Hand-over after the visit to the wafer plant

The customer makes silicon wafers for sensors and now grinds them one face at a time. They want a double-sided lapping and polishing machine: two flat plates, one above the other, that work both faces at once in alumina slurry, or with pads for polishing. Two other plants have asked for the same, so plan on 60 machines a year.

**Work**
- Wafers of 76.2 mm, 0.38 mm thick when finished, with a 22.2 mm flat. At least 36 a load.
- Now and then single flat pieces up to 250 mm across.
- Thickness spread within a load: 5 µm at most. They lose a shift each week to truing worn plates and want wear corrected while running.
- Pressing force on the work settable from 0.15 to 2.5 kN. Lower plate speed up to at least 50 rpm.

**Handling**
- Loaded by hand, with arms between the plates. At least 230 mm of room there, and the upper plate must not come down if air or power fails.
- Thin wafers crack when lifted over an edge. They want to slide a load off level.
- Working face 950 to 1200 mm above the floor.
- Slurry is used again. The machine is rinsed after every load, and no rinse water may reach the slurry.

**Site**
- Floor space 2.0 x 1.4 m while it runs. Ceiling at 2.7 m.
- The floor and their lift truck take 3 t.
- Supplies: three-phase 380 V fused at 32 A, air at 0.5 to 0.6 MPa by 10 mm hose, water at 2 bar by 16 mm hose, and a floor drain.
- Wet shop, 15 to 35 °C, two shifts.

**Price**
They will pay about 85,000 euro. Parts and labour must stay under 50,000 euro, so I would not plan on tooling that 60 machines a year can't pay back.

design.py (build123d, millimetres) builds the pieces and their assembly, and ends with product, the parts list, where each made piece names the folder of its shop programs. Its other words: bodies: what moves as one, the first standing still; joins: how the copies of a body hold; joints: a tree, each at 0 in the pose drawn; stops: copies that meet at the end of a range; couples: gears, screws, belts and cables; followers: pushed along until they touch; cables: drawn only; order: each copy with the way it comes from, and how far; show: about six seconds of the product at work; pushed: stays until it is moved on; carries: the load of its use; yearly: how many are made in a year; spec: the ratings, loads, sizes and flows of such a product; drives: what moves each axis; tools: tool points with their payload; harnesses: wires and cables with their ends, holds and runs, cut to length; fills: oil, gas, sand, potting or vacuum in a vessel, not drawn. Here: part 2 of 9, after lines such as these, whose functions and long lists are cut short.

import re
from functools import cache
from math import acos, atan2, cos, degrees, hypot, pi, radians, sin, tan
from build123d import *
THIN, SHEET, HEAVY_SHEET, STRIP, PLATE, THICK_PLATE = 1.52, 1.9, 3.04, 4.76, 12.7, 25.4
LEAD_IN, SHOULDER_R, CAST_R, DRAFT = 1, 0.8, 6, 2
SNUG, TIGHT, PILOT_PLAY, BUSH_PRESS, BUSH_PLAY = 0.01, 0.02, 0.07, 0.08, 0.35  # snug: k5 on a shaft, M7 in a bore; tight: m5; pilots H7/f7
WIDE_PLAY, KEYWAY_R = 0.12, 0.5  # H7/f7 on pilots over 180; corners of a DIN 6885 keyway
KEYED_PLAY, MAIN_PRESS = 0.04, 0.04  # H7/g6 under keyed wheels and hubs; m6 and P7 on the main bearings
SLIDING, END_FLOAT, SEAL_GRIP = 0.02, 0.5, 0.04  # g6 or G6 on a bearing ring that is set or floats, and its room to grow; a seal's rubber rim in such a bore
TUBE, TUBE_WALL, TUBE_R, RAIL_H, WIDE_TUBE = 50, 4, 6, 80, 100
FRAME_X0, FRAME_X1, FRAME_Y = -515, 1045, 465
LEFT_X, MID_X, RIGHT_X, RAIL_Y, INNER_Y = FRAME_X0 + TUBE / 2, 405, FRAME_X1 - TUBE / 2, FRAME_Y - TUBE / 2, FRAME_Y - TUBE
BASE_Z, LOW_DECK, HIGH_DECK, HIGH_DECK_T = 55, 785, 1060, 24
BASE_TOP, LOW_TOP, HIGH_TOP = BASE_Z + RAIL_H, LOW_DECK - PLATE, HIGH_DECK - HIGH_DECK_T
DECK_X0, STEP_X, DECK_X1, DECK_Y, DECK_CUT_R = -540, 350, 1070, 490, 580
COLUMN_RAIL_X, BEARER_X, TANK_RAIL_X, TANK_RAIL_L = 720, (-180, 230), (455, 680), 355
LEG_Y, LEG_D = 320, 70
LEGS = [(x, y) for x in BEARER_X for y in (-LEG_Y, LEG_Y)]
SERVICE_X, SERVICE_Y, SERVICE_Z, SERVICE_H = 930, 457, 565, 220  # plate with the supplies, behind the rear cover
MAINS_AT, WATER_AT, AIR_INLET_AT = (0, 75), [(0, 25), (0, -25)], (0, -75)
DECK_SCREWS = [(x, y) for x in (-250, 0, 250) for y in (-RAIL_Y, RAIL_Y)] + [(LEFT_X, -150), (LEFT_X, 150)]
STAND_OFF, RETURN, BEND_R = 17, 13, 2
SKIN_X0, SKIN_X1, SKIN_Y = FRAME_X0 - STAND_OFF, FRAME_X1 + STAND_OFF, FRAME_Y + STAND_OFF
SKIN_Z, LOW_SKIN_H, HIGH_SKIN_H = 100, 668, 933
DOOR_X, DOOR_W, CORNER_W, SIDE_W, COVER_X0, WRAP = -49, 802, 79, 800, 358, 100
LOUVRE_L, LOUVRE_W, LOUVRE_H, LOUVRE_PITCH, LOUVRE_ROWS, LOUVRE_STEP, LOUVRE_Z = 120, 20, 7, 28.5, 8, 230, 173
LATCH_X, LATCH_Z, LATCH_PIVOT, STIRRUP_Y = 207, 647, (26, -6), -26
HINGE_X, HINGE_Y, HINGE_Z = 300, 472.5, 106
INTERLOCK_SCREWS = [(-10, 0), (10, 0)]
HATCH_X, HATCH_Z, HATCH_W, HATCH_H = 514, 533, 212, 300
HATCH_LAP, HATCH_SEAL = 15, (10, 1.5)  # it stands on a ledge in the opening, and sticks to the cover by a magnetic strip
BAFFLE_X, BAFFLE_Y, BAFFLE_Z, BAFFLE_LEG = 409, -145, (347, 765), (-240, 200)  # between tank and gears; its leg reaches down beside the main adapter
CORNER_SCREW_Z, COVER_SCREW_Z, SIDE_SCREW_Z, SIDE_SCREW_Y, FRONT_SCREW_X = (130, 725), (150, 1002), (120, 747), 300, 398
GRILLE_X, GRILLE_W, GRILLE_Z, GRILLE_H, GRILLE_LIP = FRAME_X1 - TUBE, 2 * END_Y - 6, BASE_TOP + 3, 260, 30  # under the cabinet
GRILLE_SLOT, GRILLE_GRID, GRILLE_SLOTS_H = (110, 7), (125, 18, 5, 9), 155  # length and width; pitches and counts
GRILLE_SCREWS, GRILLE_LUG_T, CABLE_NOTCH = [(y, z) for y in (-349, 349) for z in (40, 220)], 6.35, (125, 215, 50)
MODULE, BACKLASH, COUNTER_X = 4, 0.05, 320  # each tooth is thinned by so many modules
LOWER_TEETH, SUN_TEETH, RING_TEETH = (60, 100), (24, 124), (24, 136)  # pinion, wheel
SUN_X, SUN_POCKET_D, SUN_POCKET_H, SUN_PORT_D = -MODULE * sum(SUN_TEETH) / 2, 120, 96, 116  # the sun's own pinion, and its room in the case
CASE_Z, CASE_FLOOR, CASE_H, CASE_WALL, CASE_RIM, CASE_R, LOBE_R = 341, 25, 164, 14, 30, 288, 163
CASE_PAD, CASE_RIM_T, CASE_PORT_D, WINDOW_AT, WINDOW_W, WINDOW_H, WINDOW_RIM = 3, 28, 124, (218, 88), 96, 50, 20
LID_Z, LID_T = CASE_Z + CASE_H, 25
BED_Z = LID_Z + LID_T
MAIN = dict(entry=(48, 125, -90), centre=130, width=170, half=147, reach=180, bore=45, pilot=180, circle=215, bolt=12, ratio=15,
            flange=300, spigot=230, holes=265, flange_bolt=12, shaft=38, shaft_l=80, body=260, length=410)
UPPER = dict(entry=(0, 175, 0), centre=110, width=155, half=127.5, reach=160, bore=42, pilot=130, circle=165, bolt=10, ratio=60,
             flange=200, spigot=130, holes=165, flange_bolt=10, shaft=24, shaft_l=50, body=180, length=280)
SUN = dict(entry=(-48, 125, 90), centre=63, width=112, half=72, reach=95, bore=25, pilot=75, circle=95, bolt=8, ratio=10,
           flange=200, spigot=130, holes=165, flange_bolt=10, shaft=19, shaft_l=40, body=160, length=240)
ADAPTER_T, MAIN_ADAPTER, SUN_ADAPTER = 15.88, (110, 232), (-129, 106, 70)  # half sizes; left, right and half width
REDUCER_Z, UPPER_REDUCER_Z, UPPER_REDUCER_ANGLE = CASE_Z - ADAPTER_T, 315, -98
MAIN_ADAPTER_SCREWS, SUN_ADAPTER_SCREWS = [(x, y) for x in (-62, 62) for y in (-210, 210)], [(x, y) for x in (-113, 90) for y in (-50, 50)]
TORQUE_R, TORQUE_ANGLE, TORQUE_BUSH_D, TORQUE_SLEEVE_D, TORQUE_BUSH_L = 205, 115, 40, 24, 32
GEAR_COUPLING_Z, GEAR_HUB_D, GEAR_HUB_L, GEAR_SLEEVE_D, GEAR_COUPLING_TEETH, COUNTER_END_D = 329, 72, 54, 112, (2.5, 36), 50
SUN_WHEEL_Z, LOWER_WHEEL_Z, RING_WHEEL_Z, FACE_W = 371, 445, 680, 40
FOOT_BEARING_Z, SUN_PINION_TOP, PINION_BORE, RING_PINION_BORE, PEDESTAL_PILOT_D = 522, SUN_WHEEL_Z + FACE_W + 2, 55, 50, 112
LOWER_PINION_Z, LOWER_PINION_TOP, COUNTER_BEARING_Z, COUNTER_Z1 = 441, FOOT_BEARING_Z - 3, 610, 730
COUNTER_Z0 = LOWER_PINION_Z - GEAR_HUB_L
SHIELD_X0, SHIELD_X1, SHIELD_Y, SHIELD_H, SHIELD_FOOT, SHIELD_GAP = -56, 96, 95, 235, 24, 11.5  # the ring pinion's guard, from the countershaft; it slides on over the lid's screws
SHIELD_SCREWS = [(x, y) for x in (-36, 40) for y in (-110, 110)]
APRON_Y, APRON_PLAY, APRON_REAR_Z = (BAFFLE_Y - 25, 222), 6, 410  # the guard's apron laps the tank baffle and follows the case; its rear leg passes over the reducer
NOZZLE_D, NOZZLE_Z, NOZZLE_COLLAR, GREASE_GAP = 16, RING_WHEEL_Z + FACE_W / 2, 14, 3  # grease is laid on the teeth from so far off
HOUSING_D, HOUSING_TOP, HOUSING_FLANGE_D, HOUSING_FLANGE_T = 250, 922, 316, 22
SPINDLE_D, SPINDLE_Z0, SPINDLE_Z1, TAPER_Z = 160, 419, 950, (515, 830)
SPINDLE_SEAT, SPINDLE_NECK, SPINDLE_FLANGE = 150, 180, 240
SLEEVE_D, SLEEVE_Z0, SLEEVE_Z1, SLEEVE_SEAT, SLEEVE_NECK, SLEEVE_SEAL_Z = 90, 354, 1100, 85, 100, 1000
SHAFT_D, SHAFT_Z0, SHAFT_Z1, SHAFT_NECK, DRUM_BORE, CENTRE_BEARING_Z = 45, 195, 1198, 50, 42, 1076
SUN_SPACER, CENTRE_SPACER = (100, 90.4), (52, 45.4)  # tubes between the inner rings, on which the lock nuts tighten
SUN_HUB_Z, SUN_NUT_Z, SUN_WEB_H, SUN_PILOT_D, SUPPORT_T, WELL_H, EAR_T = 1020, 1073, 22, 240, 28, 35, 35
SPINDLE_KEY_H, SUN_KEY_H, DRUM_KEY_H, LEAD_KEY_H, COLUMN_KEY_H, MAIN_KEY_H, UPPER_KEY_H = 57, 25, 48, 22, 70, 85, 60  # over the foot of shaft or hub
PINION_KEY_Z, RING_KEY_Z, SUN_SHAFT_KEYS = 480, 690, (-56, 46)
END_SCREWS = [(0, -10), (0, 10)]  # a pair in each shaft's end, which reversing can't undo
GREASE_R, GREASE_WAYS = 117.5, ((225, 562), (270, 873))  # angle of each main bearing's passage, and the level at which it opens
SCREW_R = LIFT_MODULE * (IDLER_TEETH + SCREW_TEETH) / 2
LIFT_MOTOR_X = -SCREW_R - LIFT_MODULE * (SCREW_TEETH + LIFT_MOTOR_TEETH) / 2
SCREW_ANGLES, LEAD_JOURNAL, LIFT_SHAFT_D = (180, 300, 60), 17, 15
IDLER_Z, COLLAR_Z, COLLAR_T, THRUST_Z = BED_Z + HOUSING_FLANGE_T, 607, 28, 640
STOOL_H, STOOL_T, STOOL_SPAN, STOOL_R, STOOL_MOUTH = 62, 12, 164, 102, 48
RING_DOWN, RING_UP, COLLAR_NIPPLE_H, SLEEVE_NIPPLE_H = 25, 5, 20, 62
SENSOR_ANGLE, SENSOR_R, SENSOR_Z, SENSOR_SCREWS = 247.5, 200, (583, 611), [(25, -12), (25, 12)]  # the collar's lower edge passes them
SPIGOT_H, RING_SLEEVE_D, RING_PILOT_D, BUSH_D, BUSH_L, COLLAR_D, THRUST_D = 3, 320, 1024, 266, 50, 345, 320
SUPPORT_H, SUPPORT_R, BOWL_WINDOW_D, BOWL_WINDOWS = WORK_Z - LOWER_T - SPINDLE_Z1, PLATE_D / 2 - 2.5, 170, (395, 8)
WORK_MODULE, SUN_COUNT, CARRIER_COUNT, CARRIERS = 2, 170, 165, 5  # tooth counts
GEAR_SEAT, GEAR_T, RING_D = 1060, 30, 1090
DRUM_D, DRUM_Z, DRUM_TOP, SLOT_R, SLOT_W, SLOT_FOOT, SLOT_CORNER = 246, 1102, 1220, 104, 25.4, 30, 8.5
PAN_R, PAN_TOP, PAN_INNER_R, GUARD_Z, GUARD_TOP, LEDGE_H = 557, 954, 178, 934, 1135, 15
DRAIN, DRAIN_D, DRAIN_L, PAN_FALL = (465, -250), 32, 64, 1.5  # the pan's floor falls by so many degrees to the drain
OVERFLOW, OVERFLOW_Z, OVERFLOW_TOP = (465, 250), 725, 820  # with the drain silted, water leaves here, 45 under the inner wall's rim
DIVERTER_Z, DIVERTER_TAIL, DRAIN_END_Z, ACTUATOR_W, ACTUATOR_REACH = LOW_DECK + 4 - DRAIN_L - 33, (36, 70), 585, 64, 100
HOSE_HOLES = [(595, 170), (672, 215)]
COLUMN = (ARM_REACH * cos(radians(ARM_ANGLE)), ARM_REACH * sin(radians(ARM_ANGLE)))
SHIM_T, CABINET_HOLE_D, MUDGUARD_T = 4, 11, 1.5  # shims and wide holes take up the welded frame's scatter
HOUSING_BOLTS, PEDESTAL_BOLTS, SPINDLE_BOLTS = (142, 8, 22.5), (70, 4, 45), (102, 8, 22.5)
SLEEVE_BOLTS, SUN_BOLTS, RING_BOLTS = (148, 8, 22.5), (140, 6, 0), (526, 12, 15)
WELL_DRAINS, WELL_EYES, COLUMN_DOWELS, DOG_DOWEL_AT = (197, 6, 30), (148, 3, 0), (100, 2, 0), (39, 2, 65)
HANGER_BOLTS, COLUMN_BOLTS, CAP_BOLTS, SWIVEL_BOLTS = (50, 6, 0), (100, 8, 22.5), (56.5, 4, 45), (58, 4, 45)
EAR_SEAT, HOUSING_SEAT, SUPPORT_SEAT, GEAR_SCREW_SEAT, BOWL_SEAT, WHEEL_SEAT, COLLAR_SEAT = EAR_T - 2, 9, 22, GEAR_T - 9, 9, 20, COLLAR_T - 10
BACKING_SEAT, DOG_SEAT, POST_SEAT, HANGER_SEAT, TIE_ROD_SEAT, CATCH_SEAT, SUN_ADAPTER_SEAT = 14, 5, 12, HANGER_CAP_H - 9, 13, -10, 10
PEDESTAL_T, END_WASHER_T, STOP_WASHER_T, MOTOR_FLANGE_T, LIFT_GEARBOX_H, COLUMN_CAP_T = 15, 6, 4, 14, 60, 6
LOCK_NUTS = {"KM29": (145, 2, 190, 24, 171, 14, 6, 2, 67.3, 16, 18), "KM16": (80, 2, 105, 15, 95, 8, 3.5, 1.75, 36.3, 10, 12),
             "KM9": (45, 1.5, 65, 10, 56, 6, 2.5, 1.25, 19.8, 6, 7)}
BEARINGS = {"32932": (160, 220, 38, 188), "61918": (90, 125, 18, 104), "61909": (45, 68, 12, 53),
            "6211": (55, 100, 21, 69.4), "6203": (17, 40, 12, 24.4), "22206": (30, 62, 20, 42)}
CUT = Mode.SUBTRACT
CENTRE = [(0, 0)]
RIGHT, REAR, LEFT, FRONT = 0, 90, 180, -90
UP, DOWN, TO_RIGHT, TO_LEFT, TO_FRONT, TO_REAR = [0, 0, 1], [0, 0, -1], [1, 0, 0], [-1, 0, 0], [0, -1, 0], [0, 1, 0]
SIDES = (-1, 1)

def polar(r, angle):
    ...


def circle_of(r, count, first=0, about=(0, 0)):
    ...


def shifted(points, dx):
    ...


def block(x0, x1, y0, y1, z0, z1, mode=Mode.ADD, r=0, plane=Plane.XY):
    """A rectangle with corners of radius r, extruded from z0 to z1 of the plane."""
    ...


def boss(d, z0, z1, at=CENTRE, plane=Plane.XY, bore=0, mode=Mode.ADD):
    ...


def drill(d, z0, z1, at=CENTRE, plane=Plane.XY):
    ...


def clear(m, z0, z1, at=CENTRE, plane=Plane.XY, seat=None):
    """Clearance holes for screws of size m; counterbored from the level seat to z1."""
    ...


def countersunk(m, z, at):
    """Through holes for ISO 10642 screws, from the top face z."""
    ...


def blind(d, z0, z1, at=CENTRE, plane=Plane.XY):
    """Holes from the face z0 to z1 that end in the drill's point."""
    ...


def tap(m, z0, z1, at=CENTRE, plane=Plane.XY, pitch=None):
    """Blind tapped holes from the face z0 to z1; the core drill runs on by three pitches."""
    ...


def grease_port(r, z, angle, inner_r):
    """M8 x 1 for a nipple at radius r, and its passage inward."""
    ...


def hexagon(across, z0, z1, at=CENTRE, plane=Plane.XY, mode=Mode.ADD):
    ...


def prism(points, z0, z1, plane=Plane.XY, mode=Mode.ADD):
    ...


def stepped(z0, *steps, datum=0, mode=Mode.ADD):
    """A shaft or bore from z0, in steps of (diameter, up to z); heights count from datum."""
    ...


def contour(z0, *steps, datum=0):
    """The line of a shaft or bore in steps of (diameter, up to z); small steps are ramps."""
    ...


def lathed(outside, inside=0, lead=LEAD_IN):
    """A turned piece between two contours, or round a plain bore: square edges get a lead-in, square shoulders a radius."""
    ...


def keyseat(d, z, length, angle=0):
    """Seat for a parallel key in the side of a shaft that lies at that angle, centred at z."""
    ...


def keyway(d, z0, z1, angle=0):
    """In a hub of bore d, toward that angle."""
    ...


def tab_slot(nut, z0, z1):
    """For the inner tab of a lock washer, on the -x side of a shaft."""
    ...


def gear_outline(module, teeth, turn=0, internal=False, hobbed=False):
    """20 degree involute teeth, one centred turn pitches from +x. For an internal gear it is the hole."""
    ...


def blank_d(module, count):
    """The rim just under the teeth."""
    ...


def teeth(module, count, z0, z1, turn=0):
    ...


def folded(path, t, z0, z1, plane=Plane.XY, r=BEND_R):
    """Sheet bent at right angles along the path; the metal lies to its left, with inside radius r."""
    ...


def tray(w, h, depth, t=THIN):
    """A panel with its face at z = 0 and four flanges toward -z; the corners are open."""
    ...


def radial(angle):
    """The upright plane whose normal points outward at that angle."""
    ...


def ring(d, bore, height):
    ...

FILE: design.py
def make_service_plate():
    half = RIGHT_X - TUBE / 2 - SERVICE_X
    with BuildPart() as part:
        block(-half, half, -SERVICE_H / 2, SERVICE_H / 2, -HEAVY_SHEET, 0, r=3)
        drill(25.5, -HEAVY_SHEET, 0, [MAINS_AT])
        drill(21.5, -HEAVY_SHEET, 0, WATER_AT)
        drill(20.5, -HEAVY_SHEET, 0, [AIR_INLET_AT])
    return part.part


def make_door_switch():
    """Hangs under the rail; its face looks toward -y at the shut door."""
    with BuildPart() as part:
        block(-15, 15, -36, 14, -18, 0, r=2)
        boss(8, -24, -14, [(0, -9)], Plane.XZ)  # M8 socket
        clear(4, -18, 0, INTERLOCK_SCREWS)
    return part.part


def make_cover_boss():
    return ring(16, 6, STAND_OFF - THIN)


def make_riser():
    with BuildPart() as part:
        block(0, 6.35, -25, 25, 0, HIGH_TOP - LOW_TOP)
    return part.part


def make_latch_keeper():
    with BuildPart() as part:
        block(-20, 20, 0, HEAVY_SHEET, -32, 0)
    return part.part


def make_high_deck():
    with BuildPart() as part:
        block(STEP_X, DECK_X1, -DECK_Y, DECK_Y, 0, HIGH_DECK_T, r=3)
        drill(2 * DECK_CUT_R, 0, HIGH_DECK_T)
        drill(80, 0, HIGH_DECK_T, [COLUMN])
        drill(16, 0, HIGH_DECK_T, circle_of(*COLUMN_BOLTS, COLUMN))
        drill(10 - TIGHT, 0, HIGH_DECK_T, circle_of(*COLUMN_DOWELS, COLUMN))
        drill(25, 0, HIGH_DECK_T, HOSE_HOLES)
    return part.part


def make_low_deck():
    with BuildPart() as part:
        block(DECK_X0, STEP_X - 0.5, -DECK_Y, DECK_Y, 0, PLATE, r=3)
        with BuildSketch():  # the tongue under the pan
            Circle(PAN_R)
            with Locations((PAN_R, 0)):
                Rectangle(PAN_R, 2 * INNER_Y - 10, mode=Mode.INTERSECT)
        extrude(amount=PLATE)
        drill(2 * PAN_INNER_R + 1, 0, PLATE)
        block(DRAIN[0] - 23, PAN_R + 25, DRAIN[1] - 23, DRAIN[1] + 23, 0, PLATE, CUT, 22)  # notch for the drain
        block(OVERFLOW[0] - 23, PAN_R + 25, OVERFLOW[1] - 23, OVERFLOW[1] + 23, 0, PLATE, CUT, 22)
        with Locations(*[(x, y, PLATE) for x, y in DECK_SCREWS]):
            CounterSinkHole(4.5, 8.96, counter_sink_angle=90)
    return part.part


# ---------------------------------------------------------------- covers and doors

DOOR_Z = SKIN_Z + LOW_SKIN_H / 2
LOUVRES = [(k * LOUVRE_STEP, LOUVRE_Z - DOOR_Z + row * LOUVRE_PITCH) for k in (-1, 0, 1) for row in range(LOUVRE_ROWS)]


@cache
def louvre_hood():
    """Pressed from the face z = 0; open along y = 0."""
    x = LOUVRE_L / 2

    def wedge(top):
        with BuildPart() as solid:
            prism([(-x, -5), (x, -5), (x, top), (x - LOUVRE_H, top + LOUVRE_H), (LOUVRE_H - x, top + LOUVRE_H), (-x, top)], -LOUVRE_W, 0, Plane.XZ)
            prism([(0, -5), (LOUVRE_W, -5), (LOUVRE_W, top), (0, top + LOUVRE_H)], -x, x, Plane.YZ, Mode.INTERSECT)
        return solid.part

    return wedge(0) - wedge(-THIN)


def door_blank():
    """The door without its louvres."""
    with BuildPart() as part:
        tray(DOOR_W, LOW_SKIN_H, RETURN)
        for x in (-HINGE_X, HINGE_X):  # notches that clear the hinges
            block(x - 34, x + 4, -LOW_SKIN_H / 2, 4 - LOW_SKIN_H / 2, -RETURN, 0, CUT)
        for x in (-LATCH_X, LATCH_X):
            block(x - 13, x + 13, LATCH_Z - DOOR_Z - 35, LATCH_Z - DOOR_Z + 35, -THIN, 0, CUT)
    return part.part


def make_louvred_door():
    blank, hood = door_blank(), louvre_hood()
    with BuildPart() as part:
        add(blank)
        with Locations(*LOUVRES):
            Box(LOUVRE_L, LOUVRE_W, 10, align=(Align.CENTER, Align.MIN, Align.CENTER), mode=CUT)
            add(hood)
    return part.part


def make_latch_body():
    with BuildPart() as part:
        block(-16, 16, -38, 38, 0, 3, r=3)
        block(-13, 13, -35, 35, -14, 0)
        block(-9, 9, -16, 33, -14, 3, CUT)
        block(-9, 9, 18, 35, -14, -THIN, CUT)
        block(-8, 8, -32, -19, 3, 4.5, r=2)  # release button
        drill(4.1, -13, 13, [LATCH_PIVOT], Plane.YZ)
        drill(4, -14, -4, [(0, STIRRUP_Y)])
    return part.part


def make_latch_stirrup():
    with BuildPart() as part:
        folded([(-17, -THIN), (-17, -15.5), (17, -15.5), (17, -THIN)], 1.5, -7, 7, Plane.XZ)
        clear(4, -15.5, -14)
    return part.part


def make_latch_lever():
    with BuildPart() as part:
        prism([(-15, 3), (24, 3), (29, -3), (29, -26.2), (52, -26.2), (52, -29.2), (23, -29.2), (23, -2), (-15, -2)], -8.7, 8.7, Plane.YZ)
        boss(4, -12.5, 12.5, [LATCH_PIVOT], Plane.YZ)
    return part.part


def hinge_half(pin, reach):
    """Weld-on hinge about z; its foot lies at x = reach."""
    z0, z1 = (-30, 0) if pin else (0.1, 30)
    with BuildPart() as part:
        boss(8, z0, z1)
        block(min(reach, 0), max(reach, 0), -2.5, 2.5, z0, z1)
        boss(5, 0, 24) if pin else drill(5.1, 0, 26)
    return part.part


def make_door_hinge_pin():
    return hinge_half(True, HINGE_Y - FRAME_Y)


def make_door_hinge_socket():
    return hinge_half(False, HINGE_Y - SKIN_Y + THIN)


def make_corner_cover():
    inset = STAND_OFF + TUBE / 2
    with BuildPart() as part:
        folded([(RETURN, CORNER_W), (0, CORNER_W), (0, 0), (CORNER_W, 0), (CORNER_W, RETURN)], THIN, 0, LOW_SKIN_H)
        for plane in (Plane.XZ, Plane.YZ):
            clear(6, -3, 3, [(inset, z - SKIN_Z) for z in CORNER_SCREW_Z], plane)
    return part.part


def make_left_cover():
    with BuildPart() as part:
        tray(SIDE_W, LOW_SKIN_H, RETURN)
        clear(6, -THIN, 0, [(y, z - SKIN_Z - LOW_SKIN_H / 2) for y in (-SIDE_SCREW_Y, SIDE_SCREW_Y) for z in SIDE_SCREW_Z])
    return part.part


@cache
def tall_cover():
    """Its origin is the foot of the outer corner."""
    left = COVER_X0 - SKIN_X1
    with BuildPart() as part:
        folded([(left, RETURN), (left, 0), (0, 0), (0, WRAP), (-RETURN, WRAP)], THIN, 0, HIGH_SKIN_H)
        clear(6, -3, 3, [(FRONT_SCREW_X - SKIN_X1, COVER_SCREW_Z[1] - SKIN_Z)], Plane.XZ)
        clear(6, -3, 3, [(SKIN_Y - RAIL_Y, z - SKIN_Z) for z in COVER_SCREW_Z], Plane.YZ)
    return part.part


def make_front_cover():
    x, z, cover = HATCH_X - SKIN_X1, HATCH_Z - SKIN_Z, tall_cover()
    w, h = HATCH_W / 2 - HATCH_LAP, HATCH_H / 2 - HATCH_LAP
    with BuildPart() as part:
        add(cover)
        block(x - w, x + w, z - h, z + h, -3, 3, CUT, 5, Plane.XZ)
    return part.part


def make_rear_cover():
    cover, x, z = mirror(tall_cover(), Plane.XZ), SERVICE_X - SKIN_X1, SERVICE_Z - SKIN_Z
    with BuildPart() as part:
        add(cover)
        block(x - 40, x + 40, z + 5 - SERVICE_H / 2, z - 5 + SERVICE_H / 2, -3, 3, CUT, 8, Plane.XZ)  # window for the supplies
    return part.part


def make_hatch_plate():
    """Pulls off by its edge; behind it the tank is filled and its strainer is lifted out."""
    with BuildPart() as part:
        block(-HATCH_W / 2, HATCH_W / 2, -HATCH_H / 2, HATCH_H / 2, 0, THIN, r=4)
    return part.part


def make_hatch_ledge():
    half = HATCH_W / 2 - HATCH_LAP - 5.5
    with BuildPart() as part:
        block(-half, half, 0, 12, 0, THIN)
    return part.part


def make_hatch_seal():
    (width, t), w, h = HATCH_SEAL, HATCH_W / 2 - HATCH_LAP + 1, HATCH_H / 2 - HATCH_LAP + 1
    with BuildPart() as part:
        block(-w - width, w + width, -h - width, h + width, -t, 0)
        block(-w, w, -h, h, -t, 0, CUT)
    return part.part


def make_tank_baffle():
    """With the guard's apron it keeps splashes, and a hand in the hatch, from the gears; the slot passes the waste hose."""
    (low, top), (side, foot) = BAFFLE_Z, BAFFLE_LEG
    with BuildPart() as part:
        prism([(*p, 5) for p in ((-INNER_Y, foot), (side, foot), (side, low), (BAFFLE_Y, low), (BAFFLE_Y, top), (-INNER_Y, top))], 0, HEAVY_SHEET)
        block(DRAIN[1] - 30, DRAIN[1] + 30, DIVERTER_Z - 49, DIVERTER_Z + 26, 0, HEAVY_SHEET, CUT, 20)
    return part.part


def make_end_grille():
    """Shuts the drive room under the cabinet, and lets the main motor draw its air; the notch passes the control cable."""
    half, (left, right, top) = GRILLE_W / 2, CABLE_NOTCH
    with BuildPart() as part:
        folded([(GRILLE_H, -GRILLE_LIP), (GRILLE_H, THIN), (0, THIN)], THIN, -half, half, Plane.YZ)
        with BuildSketch(), Locations((0, GRILLE_SLOTS_H)), GridLocations(*GRILLE_GRID):
            SlotOverall(*GRILLE_SLOT)
        extrude(amount=THIN, mode=CUT)
        block(left, right, -top, top, 0, THIN, CUT, 20)
        clear(6, 0, THIN, GRILLE_SCREWS)
    return part.part


def make_grille_lug():
    with BuildPart() as part:
        block(-GRILLE_LUG_T, 0, -15, 15, -12, 48)
        drill(6, -GRILLE_LUG_T, 0, plane=Plane.YZ)
    return part.part


def make_mudguard_washer():
    return ring(32, 6.6, MUDGUARD_T)


# ---------------------------------------------------------------- gear case and drives

SLANT = degrees(acos((CASE_R - LOBE_R) / COUNTER_X))
LID_SCREWS = [polar(CASE_R - CASE_RIM / 2, a) for a in (80, 115, 155, 205, 245, 280)] + [
    (COUNTER_X + x, y) for x, y in (polar(LOBE_R - CASE_RIM / 2, a) for a in (-60, 0, 60))]
COUNTER, SUN_DRIVE, TORQUE_PIN = [(COUNTER_X, 0)], [(SUN_X, 0)], [polar(TORQUE_R, TORQUE_ANGLE)]
# nipples that lay grease on the teeth of sun wheel and lower pinion, each looking at a door: axis, radius of the boss's face, angle, level, the teeth's radius
MESH_GREASE = [(0, CASE_R - 10, FRONT, SUN_WHEEL_Z + FACE_W / 2, MODULE * (SUN_TEETH[1] / 2 + 1)),
               (COUNTER_X, LOBE_R + 7, REAR, LOWER_WHEEL_Z + 14, MODULE * (LOWER_TEETH[0] / 2 + 1))]
LID_DOWELS = [polar(CASE_R - CASE_RIM / 2, 135), *circle_of(LOBE_R - CASE_RIM / 2, 1, -30, COUNTER[0])]
LID_EYES = [(20, -235), (20, 235)]  # M16 for the eye bolts that lift the spindle unit
WINDOW_R = CASE_R - CASE_RIM + CASE_WALL + 7
WINDOW_SCREWS = [(WINDOW_AT[0] + u * (WINDOW_W + WINDOW_RIM) / 2, WINDOW_AT[1] + v * (WINDOW_H + WINDOW_RIM) / 2) for u in SIDES for v in SIDES]
STOOL_SCREWS, LIFT_MOTOR_SCREWS = [(0, -92), (0, 92)], circle_of(52, 4, 45)
SCREW_AT = [polar(SCREW_R, a) for a in SCREW_ANGLES]
TORQUE_ARM_SCREWS = circle_of(UPPER["circle"] / 2, 4, UPPER_REDUCER_ANGLE + 45)


def case_plan(inset, z0, z1, mode=Mode.ADD):
    """The pear-shaped plan round wheels and pinions."""
    (ax, ay), (bx, by) = polar(CASE_R - inset, SLANT), polar(LOBE_R - inset, SLANT)
    with BuildSketch(Plane.XY.offset(z0)) as sketch:
        with BuildLine():
            ThreePointArc((ax, ay), (inset - CASE_R, 0), (ax, -ay))
            Line((ax, -ay), (COUNTER_X + bx, -by))
            ThreePointArc((COUNTER_X + bx, -by), (COUNTER_X + LOBE_R - inset, 0), (COUNTER_X + bx, by))
            Line((COUNTER_X + bx, by), (ax, ay))
        make_face()
    extrude(sketch.sketch, z1 - z0, dir=(0, 0, 1), mode=mode)


def reducer_bolts(unit, about=(0, 0)):
    return circle_of(unit["circle"] / 2, 4, 45, about)


def gear_case_casting(stock=0):
    """With so much stock on its pads."""
    rim = CASE_H - CASE_RIM_T
    with BuildPart() as part:
        case_plan(CASE_RIM - CASE_WALL, CASE_PAD, rim)
        fillet(part.edges().group_by(Axis.Z)[0], CAST_R)
        case_plan(0, rim, CASE_H + stock)
        fillet(part.faces().filter_by(Axis.Z).sort_by(Axis.Z)[1].inner_wires().edges(), CAST_R)
        for x in BEARER_X:  # ears with their gussets
            block(x - 45, x + 45, -LEG_Y - 35, LEG_Y + 35, -stock, EAR_T, r=25)
            prism([(22 - LEG_Y, 20), (LEG_Y - 22, 20), (LEG_Y - 22, EAR_T + 5, 4), (180, rim + 10), (-180, rim + 10), (22 - LEG_Y, EAR_T + 5, 4)],
                  x - 6, x + 6, Plane.YZ)
        block(BEARER_X[1], COUNTER_X + 85, -MAIN_ADAPTER[1], MAIN_ADAPTER[1], -stock, EAR_T, r=20)  # pads for the two adapters and the torque arm
        block(SUN_X + SUN_ADAPTER[0], SUN_X + SUN_ADAPTER[1], -SUN_ADAPTER[2] - 4, SUN_ADAPTER[2] + 4, -stock, CASE_FLOOR, r=15)
        boss(44, -stock, CASE_PAD, TORQUE_PIN)
        boss(SUN_POCKET_D + 22, CASE_PAD, SUN_POCKET_H + CASE_WALL, SUN_DRIVE)
        window_plan(WINDOW_RIM, CASE_R - CASE_RIM, WINDOW_R + stock, plane=radial(-SLANT))
        with BuildPart(mode=Mode.PRIVATE) as room:
            case_plan(CASE_RIM, CASE_FLOOR, CASE_H + stock)
            fillet(room.edges().group_by(Axis.Z)[0], 10)
        add(room.part, mode=CUT)
        drill(SUN_POCKET_D, CASE_FLOOR, SUN_POCKET_H, SUN_DRIVE)
        for x, r, angle, z, tip in MESH_GREASE:
            boss(20, tip + GREASE_GAP, r, [(0, z - CASE_Z)], Plane(Pos(x, 0) * radial(angle).location))
        window_plan(0, CASE_R - CASE_RIM, WINDOW_R + stock, CUT, radial(-SLANT))
        drill(CASE_PORT_D, -stock, CASE_FLOOR, CENTRE + COUNTER)
        drill(SUN_PORT_D - 2 * stock, -stock, CASE_FLOOR, SUN_DRIVE)
    return part.part


def make_gear_case():
    casting = gear_case_casting()
    with BuildPart() as part:
        add(casting)
        drill(6, CASE_R - CASE_RIM, WINDOW_R, WINDOW_SCREWS, radial(-SLANT))
        tap(10, CASE_H, CASE_H - 18, LID_SCREWS)
        blind(10 - TIGHT, CASE_H, CASE_H - 20, LID_DOWELS)
        clear(16, 0, EAR_T, LEGS, seat=EAR_SEAT)
        drill(12, 0, EAR_T, shifted(MAIN_ADAPTER_SCREWS, COUNTER_X))
        drill(10, 0, CASE_FLOOR, shifted(SUN_ADAPTER_SCREWS, SUN_X))
        drill(16, 0, CASE_FLOOR, TORQUE_PIN)
        for x, r, angle, z, tip in MESH_GREASE:
            wall = Plane(Pos(x, 0) * radial(angle).location)
            drill(4, tip, r, [(0, z - CASE_Z)], wall)
            tap(8, r, r - 7, [(0, z - CASE_Z)], wall, 1)
    return part.part


def window_plan(margin, z0, z1, mode=Mode.ADD, plane=Plane.XY):
    """The opening through which the teeth and their backlash are checked."""
    (u, v), w, h = WINDOW_AT, WINDOW_W / 2 + margin, WINDOW_H / 2 + margin
    block(u - w, u + w, v - h, v + h, z0, z1, mode, 10, plane)


def make_case_cover():
    with BuildPart() as part:
        window_plan(WINDOW_RIM, 0, HEAVY_SHEET)
        clear(6, 0, HEAVY_SHEET, WINDOW_SCREWS)
    return part.part


def make_main_adapter():
    """The gear coupling takes up what its screws' play leaves out of line."""
    x, y = MAIN_ADAPTER
    with BuildPart() as part:
        block(-x, x, -y, y, 0, ADAPTER_T, r=20)
        drill(MAIN["pilot"] + 0.5, 0, ADAPTER_T)
        countersunk(MAIN["bolt"], ADAPTER_T, reducer_bolts(MAIN))
        clear(12, 0, ADAPTER_T, MAIN_ADAPTER_SCREWS)
    return part.part


def make_sun_adapter():
    """Its spigot and bore set the pinion's centre distance."""
    left, right, half = SUN_ADAPTER
    with BuildPart() as part:
        block(left, right, -half, half, 0, ADAPTER_T, r=15)
        boss(SUN_PORT_D - PILOT_PLAY, ADAPTER_T, ADAPTER_T + SPIGOT_H)
        drill(SUN["pilot"] + PILOT_PLAY, 0, ADAPTER_T + SPIGOT_H)
        clear(SUN["bolt"], 0, ADAPTER_T + SPIGOT_H, reducer_bolts(SUN), seat=SUN_ADAPTER_SEAT)
        clear(10, 0, ADAPTER_T, SUN_ADAPTER_SCREWS)
    return part.part


def make_torque_arm():
    with BuildPart() as part:
        with BuildSketch(Plane.XY.rotated((0, 0, TORQUE_ANGLE))):
            hub, eye = UPPER["circle"] / 2 + 20, TORQUE_BUSH_D / 2 + 15
            (ax, ay), (bx, by) = (polar(r, degrees(acos((hub - eye) / TORQUE_R))) for r in (hub, eye))
            with BuildLine():
                ThreePointArc((ax, ay), (-hub, 0), (ax, -ay))
                Line((ax, -ay), (TORQUE_R + bx, -by))
                ThreePointArc((TORQUE_R + bx, -by), (TORQUE_R + eye, 0), (TORQUE_R + bx, by))
                Line((TORQUE_R + bx, by), (ax, ay))
            make_face()
        extrude(amount=PLATE, dir=UP)
        drill(UPPER["pilot"] + 0.5, 0, PLATE)
        drill(TORQUE_BUSH_D, 0, PLATE, TORQUE_PIN)
        countersunk(UPPER["bolt"], PLATE, TORQUE_ARM_SCREWS)
    return part.part


def make_drive_shaft():
    """Stands in the main reducer's hollow shaft, whose top face is z = 0, and carries the coupling's lower hub."""
    bore, foot, hub = MAIN["bore"], 1 - MAIN["width"], GEAR_COUPLING_Z - REDUCER_Z
    with BuildPart() as part:
        lathed(contour(foot, (bore - KEYED_PLAY, 0), (bore + 10, hub), (bore + TIGHT, hub + GEAR_HUB_L)))
        keyseat(bore, foot + MAIN_KEY_H, 100)
        keyseat(bore, hub + GEAR_HUB_L / 2, 50)
        tap(8, foot, foot + 22, END_SCREWS)
    return part.part


def gear_hub(bore):
    lathed(contour(0, (GEAR_HUB_D, GEAR_HUB_L)), bore)
    keyway(bore, 0, GEAR_HUB_L)


def make_coupling_hub():
    """Its crowned teeth slide down out of the sleeve when the reducer is let down; they are drawn straight"""
    with BuildPart() as part:
        gear_hub(MAIN["bore"])
        extrude(Pos(0, 0, 21) * Face(gear_outline(*GEAR_COUPLING_TEETH), [Wire.make_circle(GEAR_HUB_D / 2 - 2)]), 16, dir=UP)
    return part.part


def make_coupling_sleeve():
    """With the upper hub, whose own crowned teeth are drawn solid"""
    with BuildPart() as part:
        gear_hub(COUNTER_END_D)
        boss(GEAR_SLEEVE_D, 17, 38, bore=GEAR_HUB_D - 4)
        extrude(Pos(0, 0, -42) * Face(Wire.make_circle(GEAR_SLEEVE_D / 2), [gear_outline(*GEAR_COUPLING_TEETH, internal=True)]), 59, dir=UP)
    return part.part


def make_sun_shaft():
    """Goes up through the sun reducer's hollow shaft, whose top face is z = 0."""
    bore, top = SUN["bore"], SUN_PINION_TOP - REDUCER_Z - 1
    with BuildPart() as part:
        lathed(contour(-SUN["width"] - 8, (bore + 9, -SUN["width"]), (bore - KEYED_PLAY, top)))
        for z in SUN_SHAFT_KEYS:
            keyseat(bore, z, 50)
        tap(6, top, top - 14)
    return part.part


def make_reducer_retainer():
    """Carries the upper reducer on the centre shaft, which ends inside it so that the reducer can be let down clear."""
    reach = SHAFT_Z0 - UPPER_REDUCER_Z + UPPER["width"] - 1
    with BuildPart() as part:
        lathed(contour(-END_WASHER_T, (60, 0), (UPPER["bore"] - 2, reach)))
        clear(8, -END_WASHER_T, reach, END_SCREWS)
    return part.part


def spacer(d, bore, length):
    with BuildPart() as part:
        lathed(contour(0, (d, length)), bore, 0.5)
    return part.part


def make_reducer_spacer():
    return spacer(55, SHAFT_D + 0.5, SLEEVE_Z0 - LOCK_NUTS["KM9"][3] - LOCK_NUTS["KM9"][7] - UPPER_REDUCER_Z)

def make_case_lid():
    with BuildPart() as part:
        case_plan(0, 0, LID_T)
        block(LIFT_MOTOR_X, -200, -STOOL_R, STOOL_R, 0, LID_T)
        boss(2 * STOOL_R, 0, LID_T, [(LIFT_MOTOR_X, 0)])
        drill(HOUSING_D, 0, LID_T)
        drill(PEDESTAL_PILOT_D, 0, LID_T, COUNTER)
        drill(BEARINGS["6203"][1] - SNUG, LID_T - 12, LID_T, SCREW_AT)
        chamfer(part.faces().sort_by(Axis.Z)[-1].inner_wires().edges(), LEAD_IN)
        drill(30, 0, LID_T, SCREW_AT)
        drill(12, 0, LID_T, circle_of(*HOUSING_BOLTS))
        drill(16, 0, LID_T, LID_EYES)
        drill(10, 0, LID_T, circle_of(*PEDESTAL_BOLTS, COUNTER[0]) + LID_DOWELS)
        drill(8, 0, LID_T, [(LIFT_MOTOR_X + x, y) for x, y in STOOL_SCREWS])
        tap(6, LID_T, LID_T - 12, [(SENSOR_R + x, y) for x, y in SENSOR_SCREWS], Plane.XY.rotated((0, 0, SENSOR_ANGLE)))
        tap(6, LID_T, LID_T - 12, [(COUNTER_X + x, y) for x, y in SHIELD_SCREWS])
        clear(10, 0, LID_T, LID_SCREWS)
    return part.part


def worm_axis(unit):
    return [(unit["centre"], -unit["width"] / 2)]


def reducer_case(unit):
    """Output along z, mounting face at z = 0, motor flange toward +x."""
    centre, width, half, reach, worm = unit["centre"], unit["width"], unit["half"], unit["reach"], worm_axis(unit)
    back = 1.44 * centre
    with BuildPart() as part:
        prism([(-half, -half, 0.8 * centre), (half, -half, 0.8 * centre), (half, back, 20), (-half, back, 20)], -width, 0)
        for k in range(1, 6):  # cooling ribs
            block(-half + 35, half - 35, back - 8, back, -width * k / 6 - 6, -width * k / 6 + 6, CUT)
        boss(unit["pilot"], 0, 2.5)
        hexagon(17, half, half + 7, [(0, -22), (0, 22 - width)], Plane.XZ)  # filler with breather, and drain plug
        boss(22, half, half + 5, [(0, -width / 2)], Plane.XZ)  # oil sight glass
        boss(0.7 * width, half - 30, reach - 16, worm, Plane.YZ)
        boss(unit["flange"], reach - 16, reach, worm, Plane.YZ)
        drill(unit["spigot"], reach - 4, reach, worm, Plane.YZ)
        drill(unit["bore"] + 20.1, -width, 3)
        drill(1.56 * centre + 4, -width / 2 - 20.1, -width / 2 + 20.1)
        drill(0.44 * centre - 0.9, 14.9 - half, reach - 19.9, worm, Plane.YZ)
        drill(unit["shaft"] + 10.1, 0, reach, worm, Plane.YZ)
        drill(unit["bolt"], -24, 3, reducer_bolts(unit))
        drill(unit["flange_bolt"], reach - 16, reach, circle_of(unit["holes"] / 2, 4, 45, worm[0]), Plane.YZ)
    return part.part


def reducer_wheel(unit):
    width, hub = unit["width"], unit["bore"] + 20
    with BuildPart() as part:
        stepped(-width, (hub, -width / 2 - 20), (1.56 * unit["centre"], -width / 2 + 20), (hub, 0))
        drill(unit["bore"], -width, 0)
        chamfer(part.edges().filter_by(GeomType.CIRCLE).group_by(SortBy.RADIUS)[0], LEAD_IN)
        keyway(unit["bore"], -width, 0)
    return part.part


def reducer_worm(unit):
    """About z, with the motor's flange face at z = 0."""
    with BuildPart() as part:
        stepped(15 - unit["half"] - unit["reach"], (0.44 * unit["centre"] - 1, -20), (unit["shaft"] + 10, -5))
        drill(unit["shaft"], -unit["shaft_l"], 0)
        block(0, unit["shaft"] / 2 + 3.2, -4, 4, -unit["shaft_l"], 0, CUT)
    return part.part


TERMINAL_LID_SCREWS = [(y, z) for y in (-42.5, 42.5) for z in (80.5, 169.5)]


def cable_entry(unit):
    y, z, turn = unit["entry"]
    return Location((unit["body"] / 2 + 28, y, z), (turn, 0, 0))


def make_terminal_lid():
    with BuildPart() as part:
        block(-48, 48, 75, 175, 0, 2, r=3)
        clear(4, 0, 2, TERMINAL_LID_SCREWS)
    return part.part


def motor_case(unit):
    """Flange face at z = 0, terminal box toward +x."""
    d, length = unit["body"], unit["length"]
    with BuildPart() as part:
        stepped(-3.5, (unit["spigot"], 0), (unit["flange"], MOTOR_FLANGE_T), (0.7 * d, 60), (d - 30, 0.76 * length), (d, length))
        fillet(part.edges().sort_by(Axis.Z)[-1], 20)
        with BuildSketch(Plane.XY.offset(60)):
            with PolarLocations(d / 2 - 10, 24):
                Rectangle(18, 4)
        extrude(amount=0.76 * length - 60)
        block(d / 2 - 30, d / 2 + 50, -48, 48, 75, 175)
        block(-42, 42, 81, 169, d / 2, d / 2 + 50, CUT, 16, Plane.YZ)
        block(-28, 28, 97, 153, d / 2, d / 2 + 20, plane=Plane.YZ)  # terminal board
        drill(4, d / 2 + 40, d / 2 + 50, TERMINAL_LID_SCREWS, Plane.YZ)
        drill(20, -10, 0, plane=Plane(cable_entry(unit)))
        drill(unit["shaft"] + 0.1, -4, 70)
        drill(d / 2 + 1, 69.9, 0.7 * length + 0.1)
        clear(unit["flange_bolt"], 0, MOTOR_FLANGE_T, circle_of(unit["holes"] / 2, 4, 45))
    return part.part


def motor_shaft(unit):
    with BuildPart() as part:
        stepped(-unit["shaft_l"], (unit["shaft"], 70), (unit["body"] / 2, 0.7 * unit["length"]))
        block(0, unit["shaft"] / 2 + 3, -4, 4, 5 - unit["shaft_l"], -8)
    return part.part


def make_countershaft():
    """Both its bearings stand in the pedestal, so the lid alone sets its two meshes."""
    length, (seat, _, width, _) = COUNTER_Z1 - 1 - COUNTER_Z0, BEARINGS["6211"]
    with BuildPart() as part:
        lathed(contour(COUNTER_Z0, (COUNTER_END_D + TIGHT, LOWER_PINION_Z + 1), (PINION_BORE - KEYED_PLAY, FOOT_BEARING_Z - 1), (seat + SNUG, FOOT_BEARING_Z + width),
                       (65, COUNTER_BEARING_Z), (seat + SNUG, COUNTER_BEARING_Z + 20), (RING_PINION_BORE - KEYED_PLAY, COUNTER_Z1 - 1), datum=COUNTER_Z0))
        keyseat(COUNTER_END_D, GEAR_HUB_L / 2, 50)
        keyseat(PINION_BORE, PINION_KEY_Z - COUNTER_Z0, 70)
        keyseat(RING_PINION_BORE, RING_KEY_Z - COUNTER_Z0, 50)
        tap(8, length, length - 22, END_SCREWS)
    return part.part


def pinion(module, count, hub_d, bore, height, z0, z1, turn=0.5):
    """Teeth from z0 to z1 on a keyed hub that starts at 0."""
    lathed(contour(0, (hub_d, z0), (blank_d(module, count), z1), *[(hub_d, height)] * (height > z1)), bore)
    keyway(bore, 0, height)
    teeth(module, count, z0, z1, turn)


def make_sun_pinion():
    height = SUN_PINION_TOP - REDUCER_Z
    with BuildPart() as part:
        pinion(MODULE, SUN_TEETH[0], 44, SUN["bore"], height, height - FACE_W - 4, height)
    return part.part


def make_lower_pinion():
    """It is fitted with its hub upward."""
    height = LOWER_PINION_TOP - LOWER_PINION_Z
    with BuildPart() as part:
        pinion(MODULE, LOWER_TEETH[0], 100, PINION_BORE, height, height - FACE_W - 6, height)
    return part.part


def make_ring_pinion():
    """Long enough for the ring wheel to slide through its lift."""
    foot = COUNTER_BEARING_Z + BEARINGS["6211"][2]
    with BuildPart() as part:
        pinion(MODULE, RING_TEETH[0], 68, RING_PINION_BORE, COUNTER_Z1 - foot, RING_WHEEL_Z - RING_DOWN - 2 - foot, COUNTER_Z1 - foot)
    return part.part


def washer(d, m, height, at=CENTRE):
    with BuildPart() as part:
        boss(d, 0, height)
        chamfer(part.edges().sort_by(Axis.Z)[-1], LEAD_IN)
        clear(m, 0, height, at)
    return part.part


def make_end_washer():
    return washer(64, 8, END_WASHER_T, END_SCREWS)


def make_pedestal():
    """The upper bearing carries the countershaft; the lower one floats."""
    foot, seat, (outside, width) = FOOT_BEARING_Z - BED_Z, COUNTER_BEARING_Z - BED_Z, BEARINGS["6211"][1:3]
    with BuildPart() as part:
        lathed(contour(foot, (PEDESTAL_PILOT_D - PILOT_PLAY, 0), (160, PEDESTAL_T), (116, seat + width)),
               contour(foot, (outside + SLIDING, foot + width + END_FLOAT), (88, seat), (outside - SNUG, seat + width)))
        clear(10, 0, PEDESTAL_T, circle_of(*PEDESTAL_BOLTS))
    return part.part


def make_pinion_guard():
    """Stands on the lid round the ring pinion; its cheeks end close to the wheel's teeth, and keep fingers from the nip."""
    with BuildPart() as part:
        folded([(SHIELD_X0, -SHIELD_Y), (SHIELD_X1, -SHIELD_Y), (SHIELD_X1, SHIELD_Y), (SHIELD_X0, SHIELD_Y)], SHEET, SHIELD_GAP, SHIELD_H)
        for s in SIDES:
            y = s * (SHIELD_Y - SHEET)
            folded([(y, SHIELD_GAP), (y, 0), (s * (SHIELD_Y + SHIELD_FOOT), 0)][::s], SHEET, SHIELD_X0, SHIELD_X1 - 36, Plane.YZ)
        clear(6, 0, SHEET, SHIELD_SCREWS)
        drill(NOZZLE_D + 2, -SHIELD_Y, 0, [(0, NOZZLE_Z - BED_Z)], Plane.XZ)
    return part.part


def make_guard_apron():
    """On the guard's back, astride the case. It shuts the way past the tank baffle; round its far edge the wheel is over 850 from the hatch (ISO 13857)."""
    rim, wall = (round((r ** 2 - SHIELD_X1 ** 2) ** 0.5) + APRON_PLAY for r in (LOBE_R, LOBE_R - CASE_RIM + CASE_WALL))
    (front, rear), (low, top), ledge = APRON_Y, BAFFLE_Z, LID_Z - CASE_RIM_T - APRON_PLAY
    notch = [(wall, ledge), (rim, ledge), (rim, BED_Z + SHIELD_GAP)]
    corners = [(front, top), (front, low), (-wall, low), *[(-y, z) for y, z in notch], *notch[::-1], (wall, APRON_REAR_Z), (rear, APRON_REAR_Z), (rear, top)]
    with BuildPart() as part:
        prism([(*p, 5) for p in corners], 0, SHEET)
    return part.part


def make_grease_nozzle():
    """Welded into the guard's rear cheek, it lays grease on the ring pinion at the level of the wheel."""
    tip = MODULE * (RING_TEETH[0] / 2 + 1) + GREASE_GAP - SHIELD_Y
    with BuildPart() as part:
        lathed(contour(tip, (NOZZLE_D, 0), (NOZZLE_D + 6, NOZZLE_COLLAR)))
        drill(4, tip, NOZZLE_COLLAR)
        tap(8, NOZZLE_COLLAR, NOZZLE_COLLAR - 7, pitch=1)
    return part.part


def webbed_wheel(count, hub_d, bore, neck=None):
    """The turned blank: rim, web and hub; neck is the diameter of a spacer on top, and the level from the wheel's foot up to which it reaches."""
    tip, rim, hub = blank_d(MODULE, count) / 2, MODULE * count / 2 - 25, hub_d / 2
    low, high = FACE_W / 4, 3 * FACE_W / 4
    lathed([(hub, 0), (hub, low, 5), (rim, low, 5), (rim, 0), (tip, 0), (tip, FACE_W), (rim, FACE_W), (rim, high, 5), (hub, high, 5), (hub, FACE_W)]
           + (contour(FACE_W, neck) if neck else []), bore)


def make_sun_wheel():
    height = SPINDLE_Z0 - SUN_WHEEL_Z
    with BuildPart() as part:
        webbed_wheel(SUN_TEETH[1], 140, SLEEVE_SEAT, (102, height))
        drill(80, 0, FACE_W, circle_of(146, 6))
        keyway(SLEEVE_SEAT, 0, height)
        teeth(MODULE, SUN_TEETH[1], 0, FACE_W)
    return part.part


def make_lower_wheel():
    height = TAPER_Z[0] - LOWER_WHEEL_Z
    with BuildPart() as part:
        webbed_wheel(LOWER_TEETH[1], 210, SPINDLE_SEAT, (186, height))
        drill(40, 0, FACE_W, circle_of(140, 4, 45))  # for sling and puller
        keyway(SPINDLE_SEAT, 0, height)
        teeth(MODULE, LOWER_TEETH[1], 0, FACE_W)
    return part.part


def make_ring_wheel():
    with BuildPart() as part:
        webbed_wheel(RING_TEETH[1], 350, contour(0, (THRUST_D - TIGHT, THRUST_Z + 45 - RING_WHEEL_Z), (HOUSING_D + 10, FACE_W - SPIGOT_H), (RING_SLEEVE_D, FACE_W)))
        drill(40, 0, FACE_W, circle_of(211, 4, 45))  # for a sling
        clear(10, FACE_W, 0, circle_of(*SLEEVE_BOLTS), seat=WHEEL_SEAT)
        teeth(MODULE, RING_TEETH[1], 0, FACE_W)
    return part.part


# ---------------------------------------------------------------- nested shafts

def make_spindle_housing():
    """The upper cup slides freely down to its seat."""
    seat, mouth, width = BEARINGS["32932"][1] - MAIN_PRESS, BEARINGS["32932"][1] + SLIDING, BEARINGS["32932"][2]
    with BuildPart() as part:
        lathed(contour(LID_Z, (HOUSING_D - WIDE_PLAY, BED_Z), (HOUSING_FLANGE_D, IDLER_Z), (HOUSING_D - BUSH_PLAY, HOUSING_TOP), datum=BED_Z),
               contour(LID_Z, (seat, TAPER_Z[0] + width), (205, TAPER_Z[1]), (seat, TAPER_Z[1] + width), (mouth, HOUSING_TOP), datum=BED_Z), 1.5)
        clear(12, 0, HOUSING_FLANGE_T, circle_of(*HOUSING_BOLTS), seat=HOUSING_SEAT)
        for angle, z in GREASE_WAYS:  # plugged below; idler and upper bush cover the outer mouths, and are greased by them
            blind(5, -LID_T, z + 4 - BED_Z, [polar(GREASE_R, angle)])
            drill(6, -LID_T, 8 - LID_T, [polar(GREASE_R, angle)])
            drill(4, 0, HOUSING_D / 2, [(0, z - BED_Z)], radial(angle))
            grease_port(HOUSING_FLANGE_D / 2, HOUSING_FLANGE_T / 2, angle, GREASE_R + 1)
    return part.part


def make_lower_spindle():
    """The lower cone slides on its seat, so the nut can set it."""
    length, seat, width = SPINDLE_Z1 - SPINDLE_Z0, BEARINGS["61918"][1] - SNUG, BEARINGS["61918"][2]
    thread = LOCK_NUTS["KM29"][0]
    with BuildPart() as part:
        lathed(contour(SPINDLE_Z0, (thread, LOWER_WHEEL_Z - 4), (thread - 3, LOWER_WHEEL_Z + 1), (SPINDLE_SEAT - KEYED_PLAY, TAPER_Z[0] + 1),
                       (SPINDLE_D - SLIDING, TAPER_Z[0] + 45), (SPINDLE_D - 2, TAPER_Z[1] - 5), (SPINDLE_D + MAIN_PRESS, TAPER_Z[1] + 38),
                       (SPINDLE_NECK, SPINDLE_Z1 - 25), (SPINDLE_FLANGE - WIDE_PLAY, SPINDLE_Z1), datum=SPINDLE_Z0),
               contour(0, (seat + SNUG + SLIDING, width + END_FLOAT), (115, length - width), (seat, length)))
        keyseat(SPINDLE_SEAT, SPINDLE_KEY_H, 50)
        tab_slot("KM29", 0, LOWER_WHEEL_Z - SPINDLE_Z0)
        drill(12, length - 25, length, circle_of(*SPINDLE_BOLTS))
    return part.part


def make_sun_sleeve():
    length, seat, width = SLEEVE_Z1 - SLEEVE_Z0, BEARINGS["61909"][1] - SNUG, BEARINGS["61909"][2]
    thread, keyed = LOCK_NUTS["KM16"][0], SLEEVE_SEAT - KEYED_PLAY
    with BuildPart() as part:
        lathed(contour(SLEEVE_Z0, (thread, SUN_WHEEL_Z - 4), (thread - 3, SUN_WHEEL_Z + 1), (keyed, SPINDLE_Z0 + 1), (SLEEVE_D - SLIDING, SPINDLE_Z0 + 25),
                       (SLEEVE_D - 2, SPINDLE_Z1 - 25), (SLEEVE_D + TIGHT, SPINDLE_Z1), (SLEEVE_NECK, SUN_HUB_Z), (keyed, SUN_NUT_Z - 1),
                       (thread - 3, SUN_NUT_Z + 4), (thread, SLEEVE_Z1), datum=SLEEVE_Z0),
               contour(0, (seat + SNUG + SLIDING, width + END_FLOAT), (60, CENTRE_BEARING_Z - SLEEVE_Z0), (seat, length)))
        for z in (SUN_WHEEL_Z, SUN_HUB_Z):
            keyseat(SLEEVE_SEAT, z + SUN_KEY_H - SLEEVE_Z0, 40)
        tab_slot("KM16", 0, SUN_WHEEL_Z - SLEEVE_Z0)
        tab_slot("KM16", SUN_NUT_Z - SLEEVE_Z0, length)
    return part.part


def make_centre_shaft():
    length, thread, width = SHAFT_Z1 - SHAFT_Z0, LOCK_NUTS["KM9"][0], BEARINGS["61909"][2]
    with BuildPart() as part:
        lathed(contour(SHAFT_Z0, (UPPER["bore"] - KEYED_PLAY, SLEEVE_Z0 - 14), (thread, SLEEVE_Z0 - 3), (thread - 2.3, SLEEVE_Z0 + 1),
                       (SHAFT_D - SLIDING, SLEEVE_Z0 + 20), (SHAFT_D - 1, CENTRE_BEARING_Z - 5), (SHAFT_D + TIGHT, CENTRE_BEARING_Z + width), (SHAFT_NECK, DRUM_Z),
                       (DRUM_BORE - KEYED_PLAY, SHAFT_Z1), datum=SHAFT_Z0))
        keyseat(UPPER["bore"], UPPER_KEY_H, 100)
        for angle in (RIGHT, LEFT):
            keyseat(DRUM_BORE, DRUM_Z + DRUM_KEY_H - SHAFT_Z0, 80, angle)
        tab_slot("KM9", 0, SLEEVE_Z0 - SHAFT_Z0)  # the washer's tab passes over the reducer's seat in it
        tap(8, 0, 22, END_SCREWS)
        tap(8, length, length - 22, END_SCREWS)
    return part.part


def make_sun_spacer():
    return spacer(*SUN_SPACER, SPINDLE_Z1 - SPINDLE_Z0 - 2 * BEARINGS["61918"][2])


def make_centre_spacer():
    return spacer(*CENTRE_SPACER, CENTRE_BEARING_Z - SLEEVE_Z0 - BEARINGS["61909"][2])


def make_sun_hub():
    """The skirt below and the collar above form labyrinths; the underside stays as cast, with draft."""
    seat, nut, web, lean = GEAR_SEAT - SUN_HUB_Z, SUN_NUT_Z - SUN_HUB_Z, SUN_WEB_H, tan(radians(DRAFT))
    with BuildPart() as part:
        lathed([(56, 0), (56 + lean * web, web, 4), (76 - lean * web, web, 4), (76, 0), (86, 0), (86 + lean * web, web, CAST_R)]
               + contour(web, (310, seat), (SUN_PILOT_D - WIDE_PLAY, nut), (144, 95)), contour(0, (SLEEVE_SEAT, nut), (124, 95)))
        keyway(SLEEVE_SEAT, 0, nut)
        drill(8, web, seat, circle_of(*SUN_BOLTS))
    return part.part


def make_sun_gear():
    with BuildPart() as part:
        lathed(contour(0, (blank_d(WORK_MODULE, SUN_COUNT), GEAR_T)), SUN_PILOT_D)
        clear(8, 0, GEAR_T, circle_of(*SUN_BOLTS), seat=GEAR_SCREW_SEAT)
        teeth(WORK_MODULE, SUN_COUNT, 0, GEAR_T)
    return part.part


def support_ribs():
    under, end = SUPPORT_H - SUPPORT_T, SUPPORT_R - 15
    root = under + 0.2
    for angle in range(0, 360, 60):
        prism([(230, 16), (end, under - 7), (end, under + 8), (230, under + 8)], -10, 10, Plane.XZ.rotated((0, 0, angle)))
        prism([(-18, root + 1), (-18, root), (-10, root, 5), (-10, root - 6), (10, root - 6), (10, root, 5), (18, root), (18, root + 1)], 230, end, radial(angle))
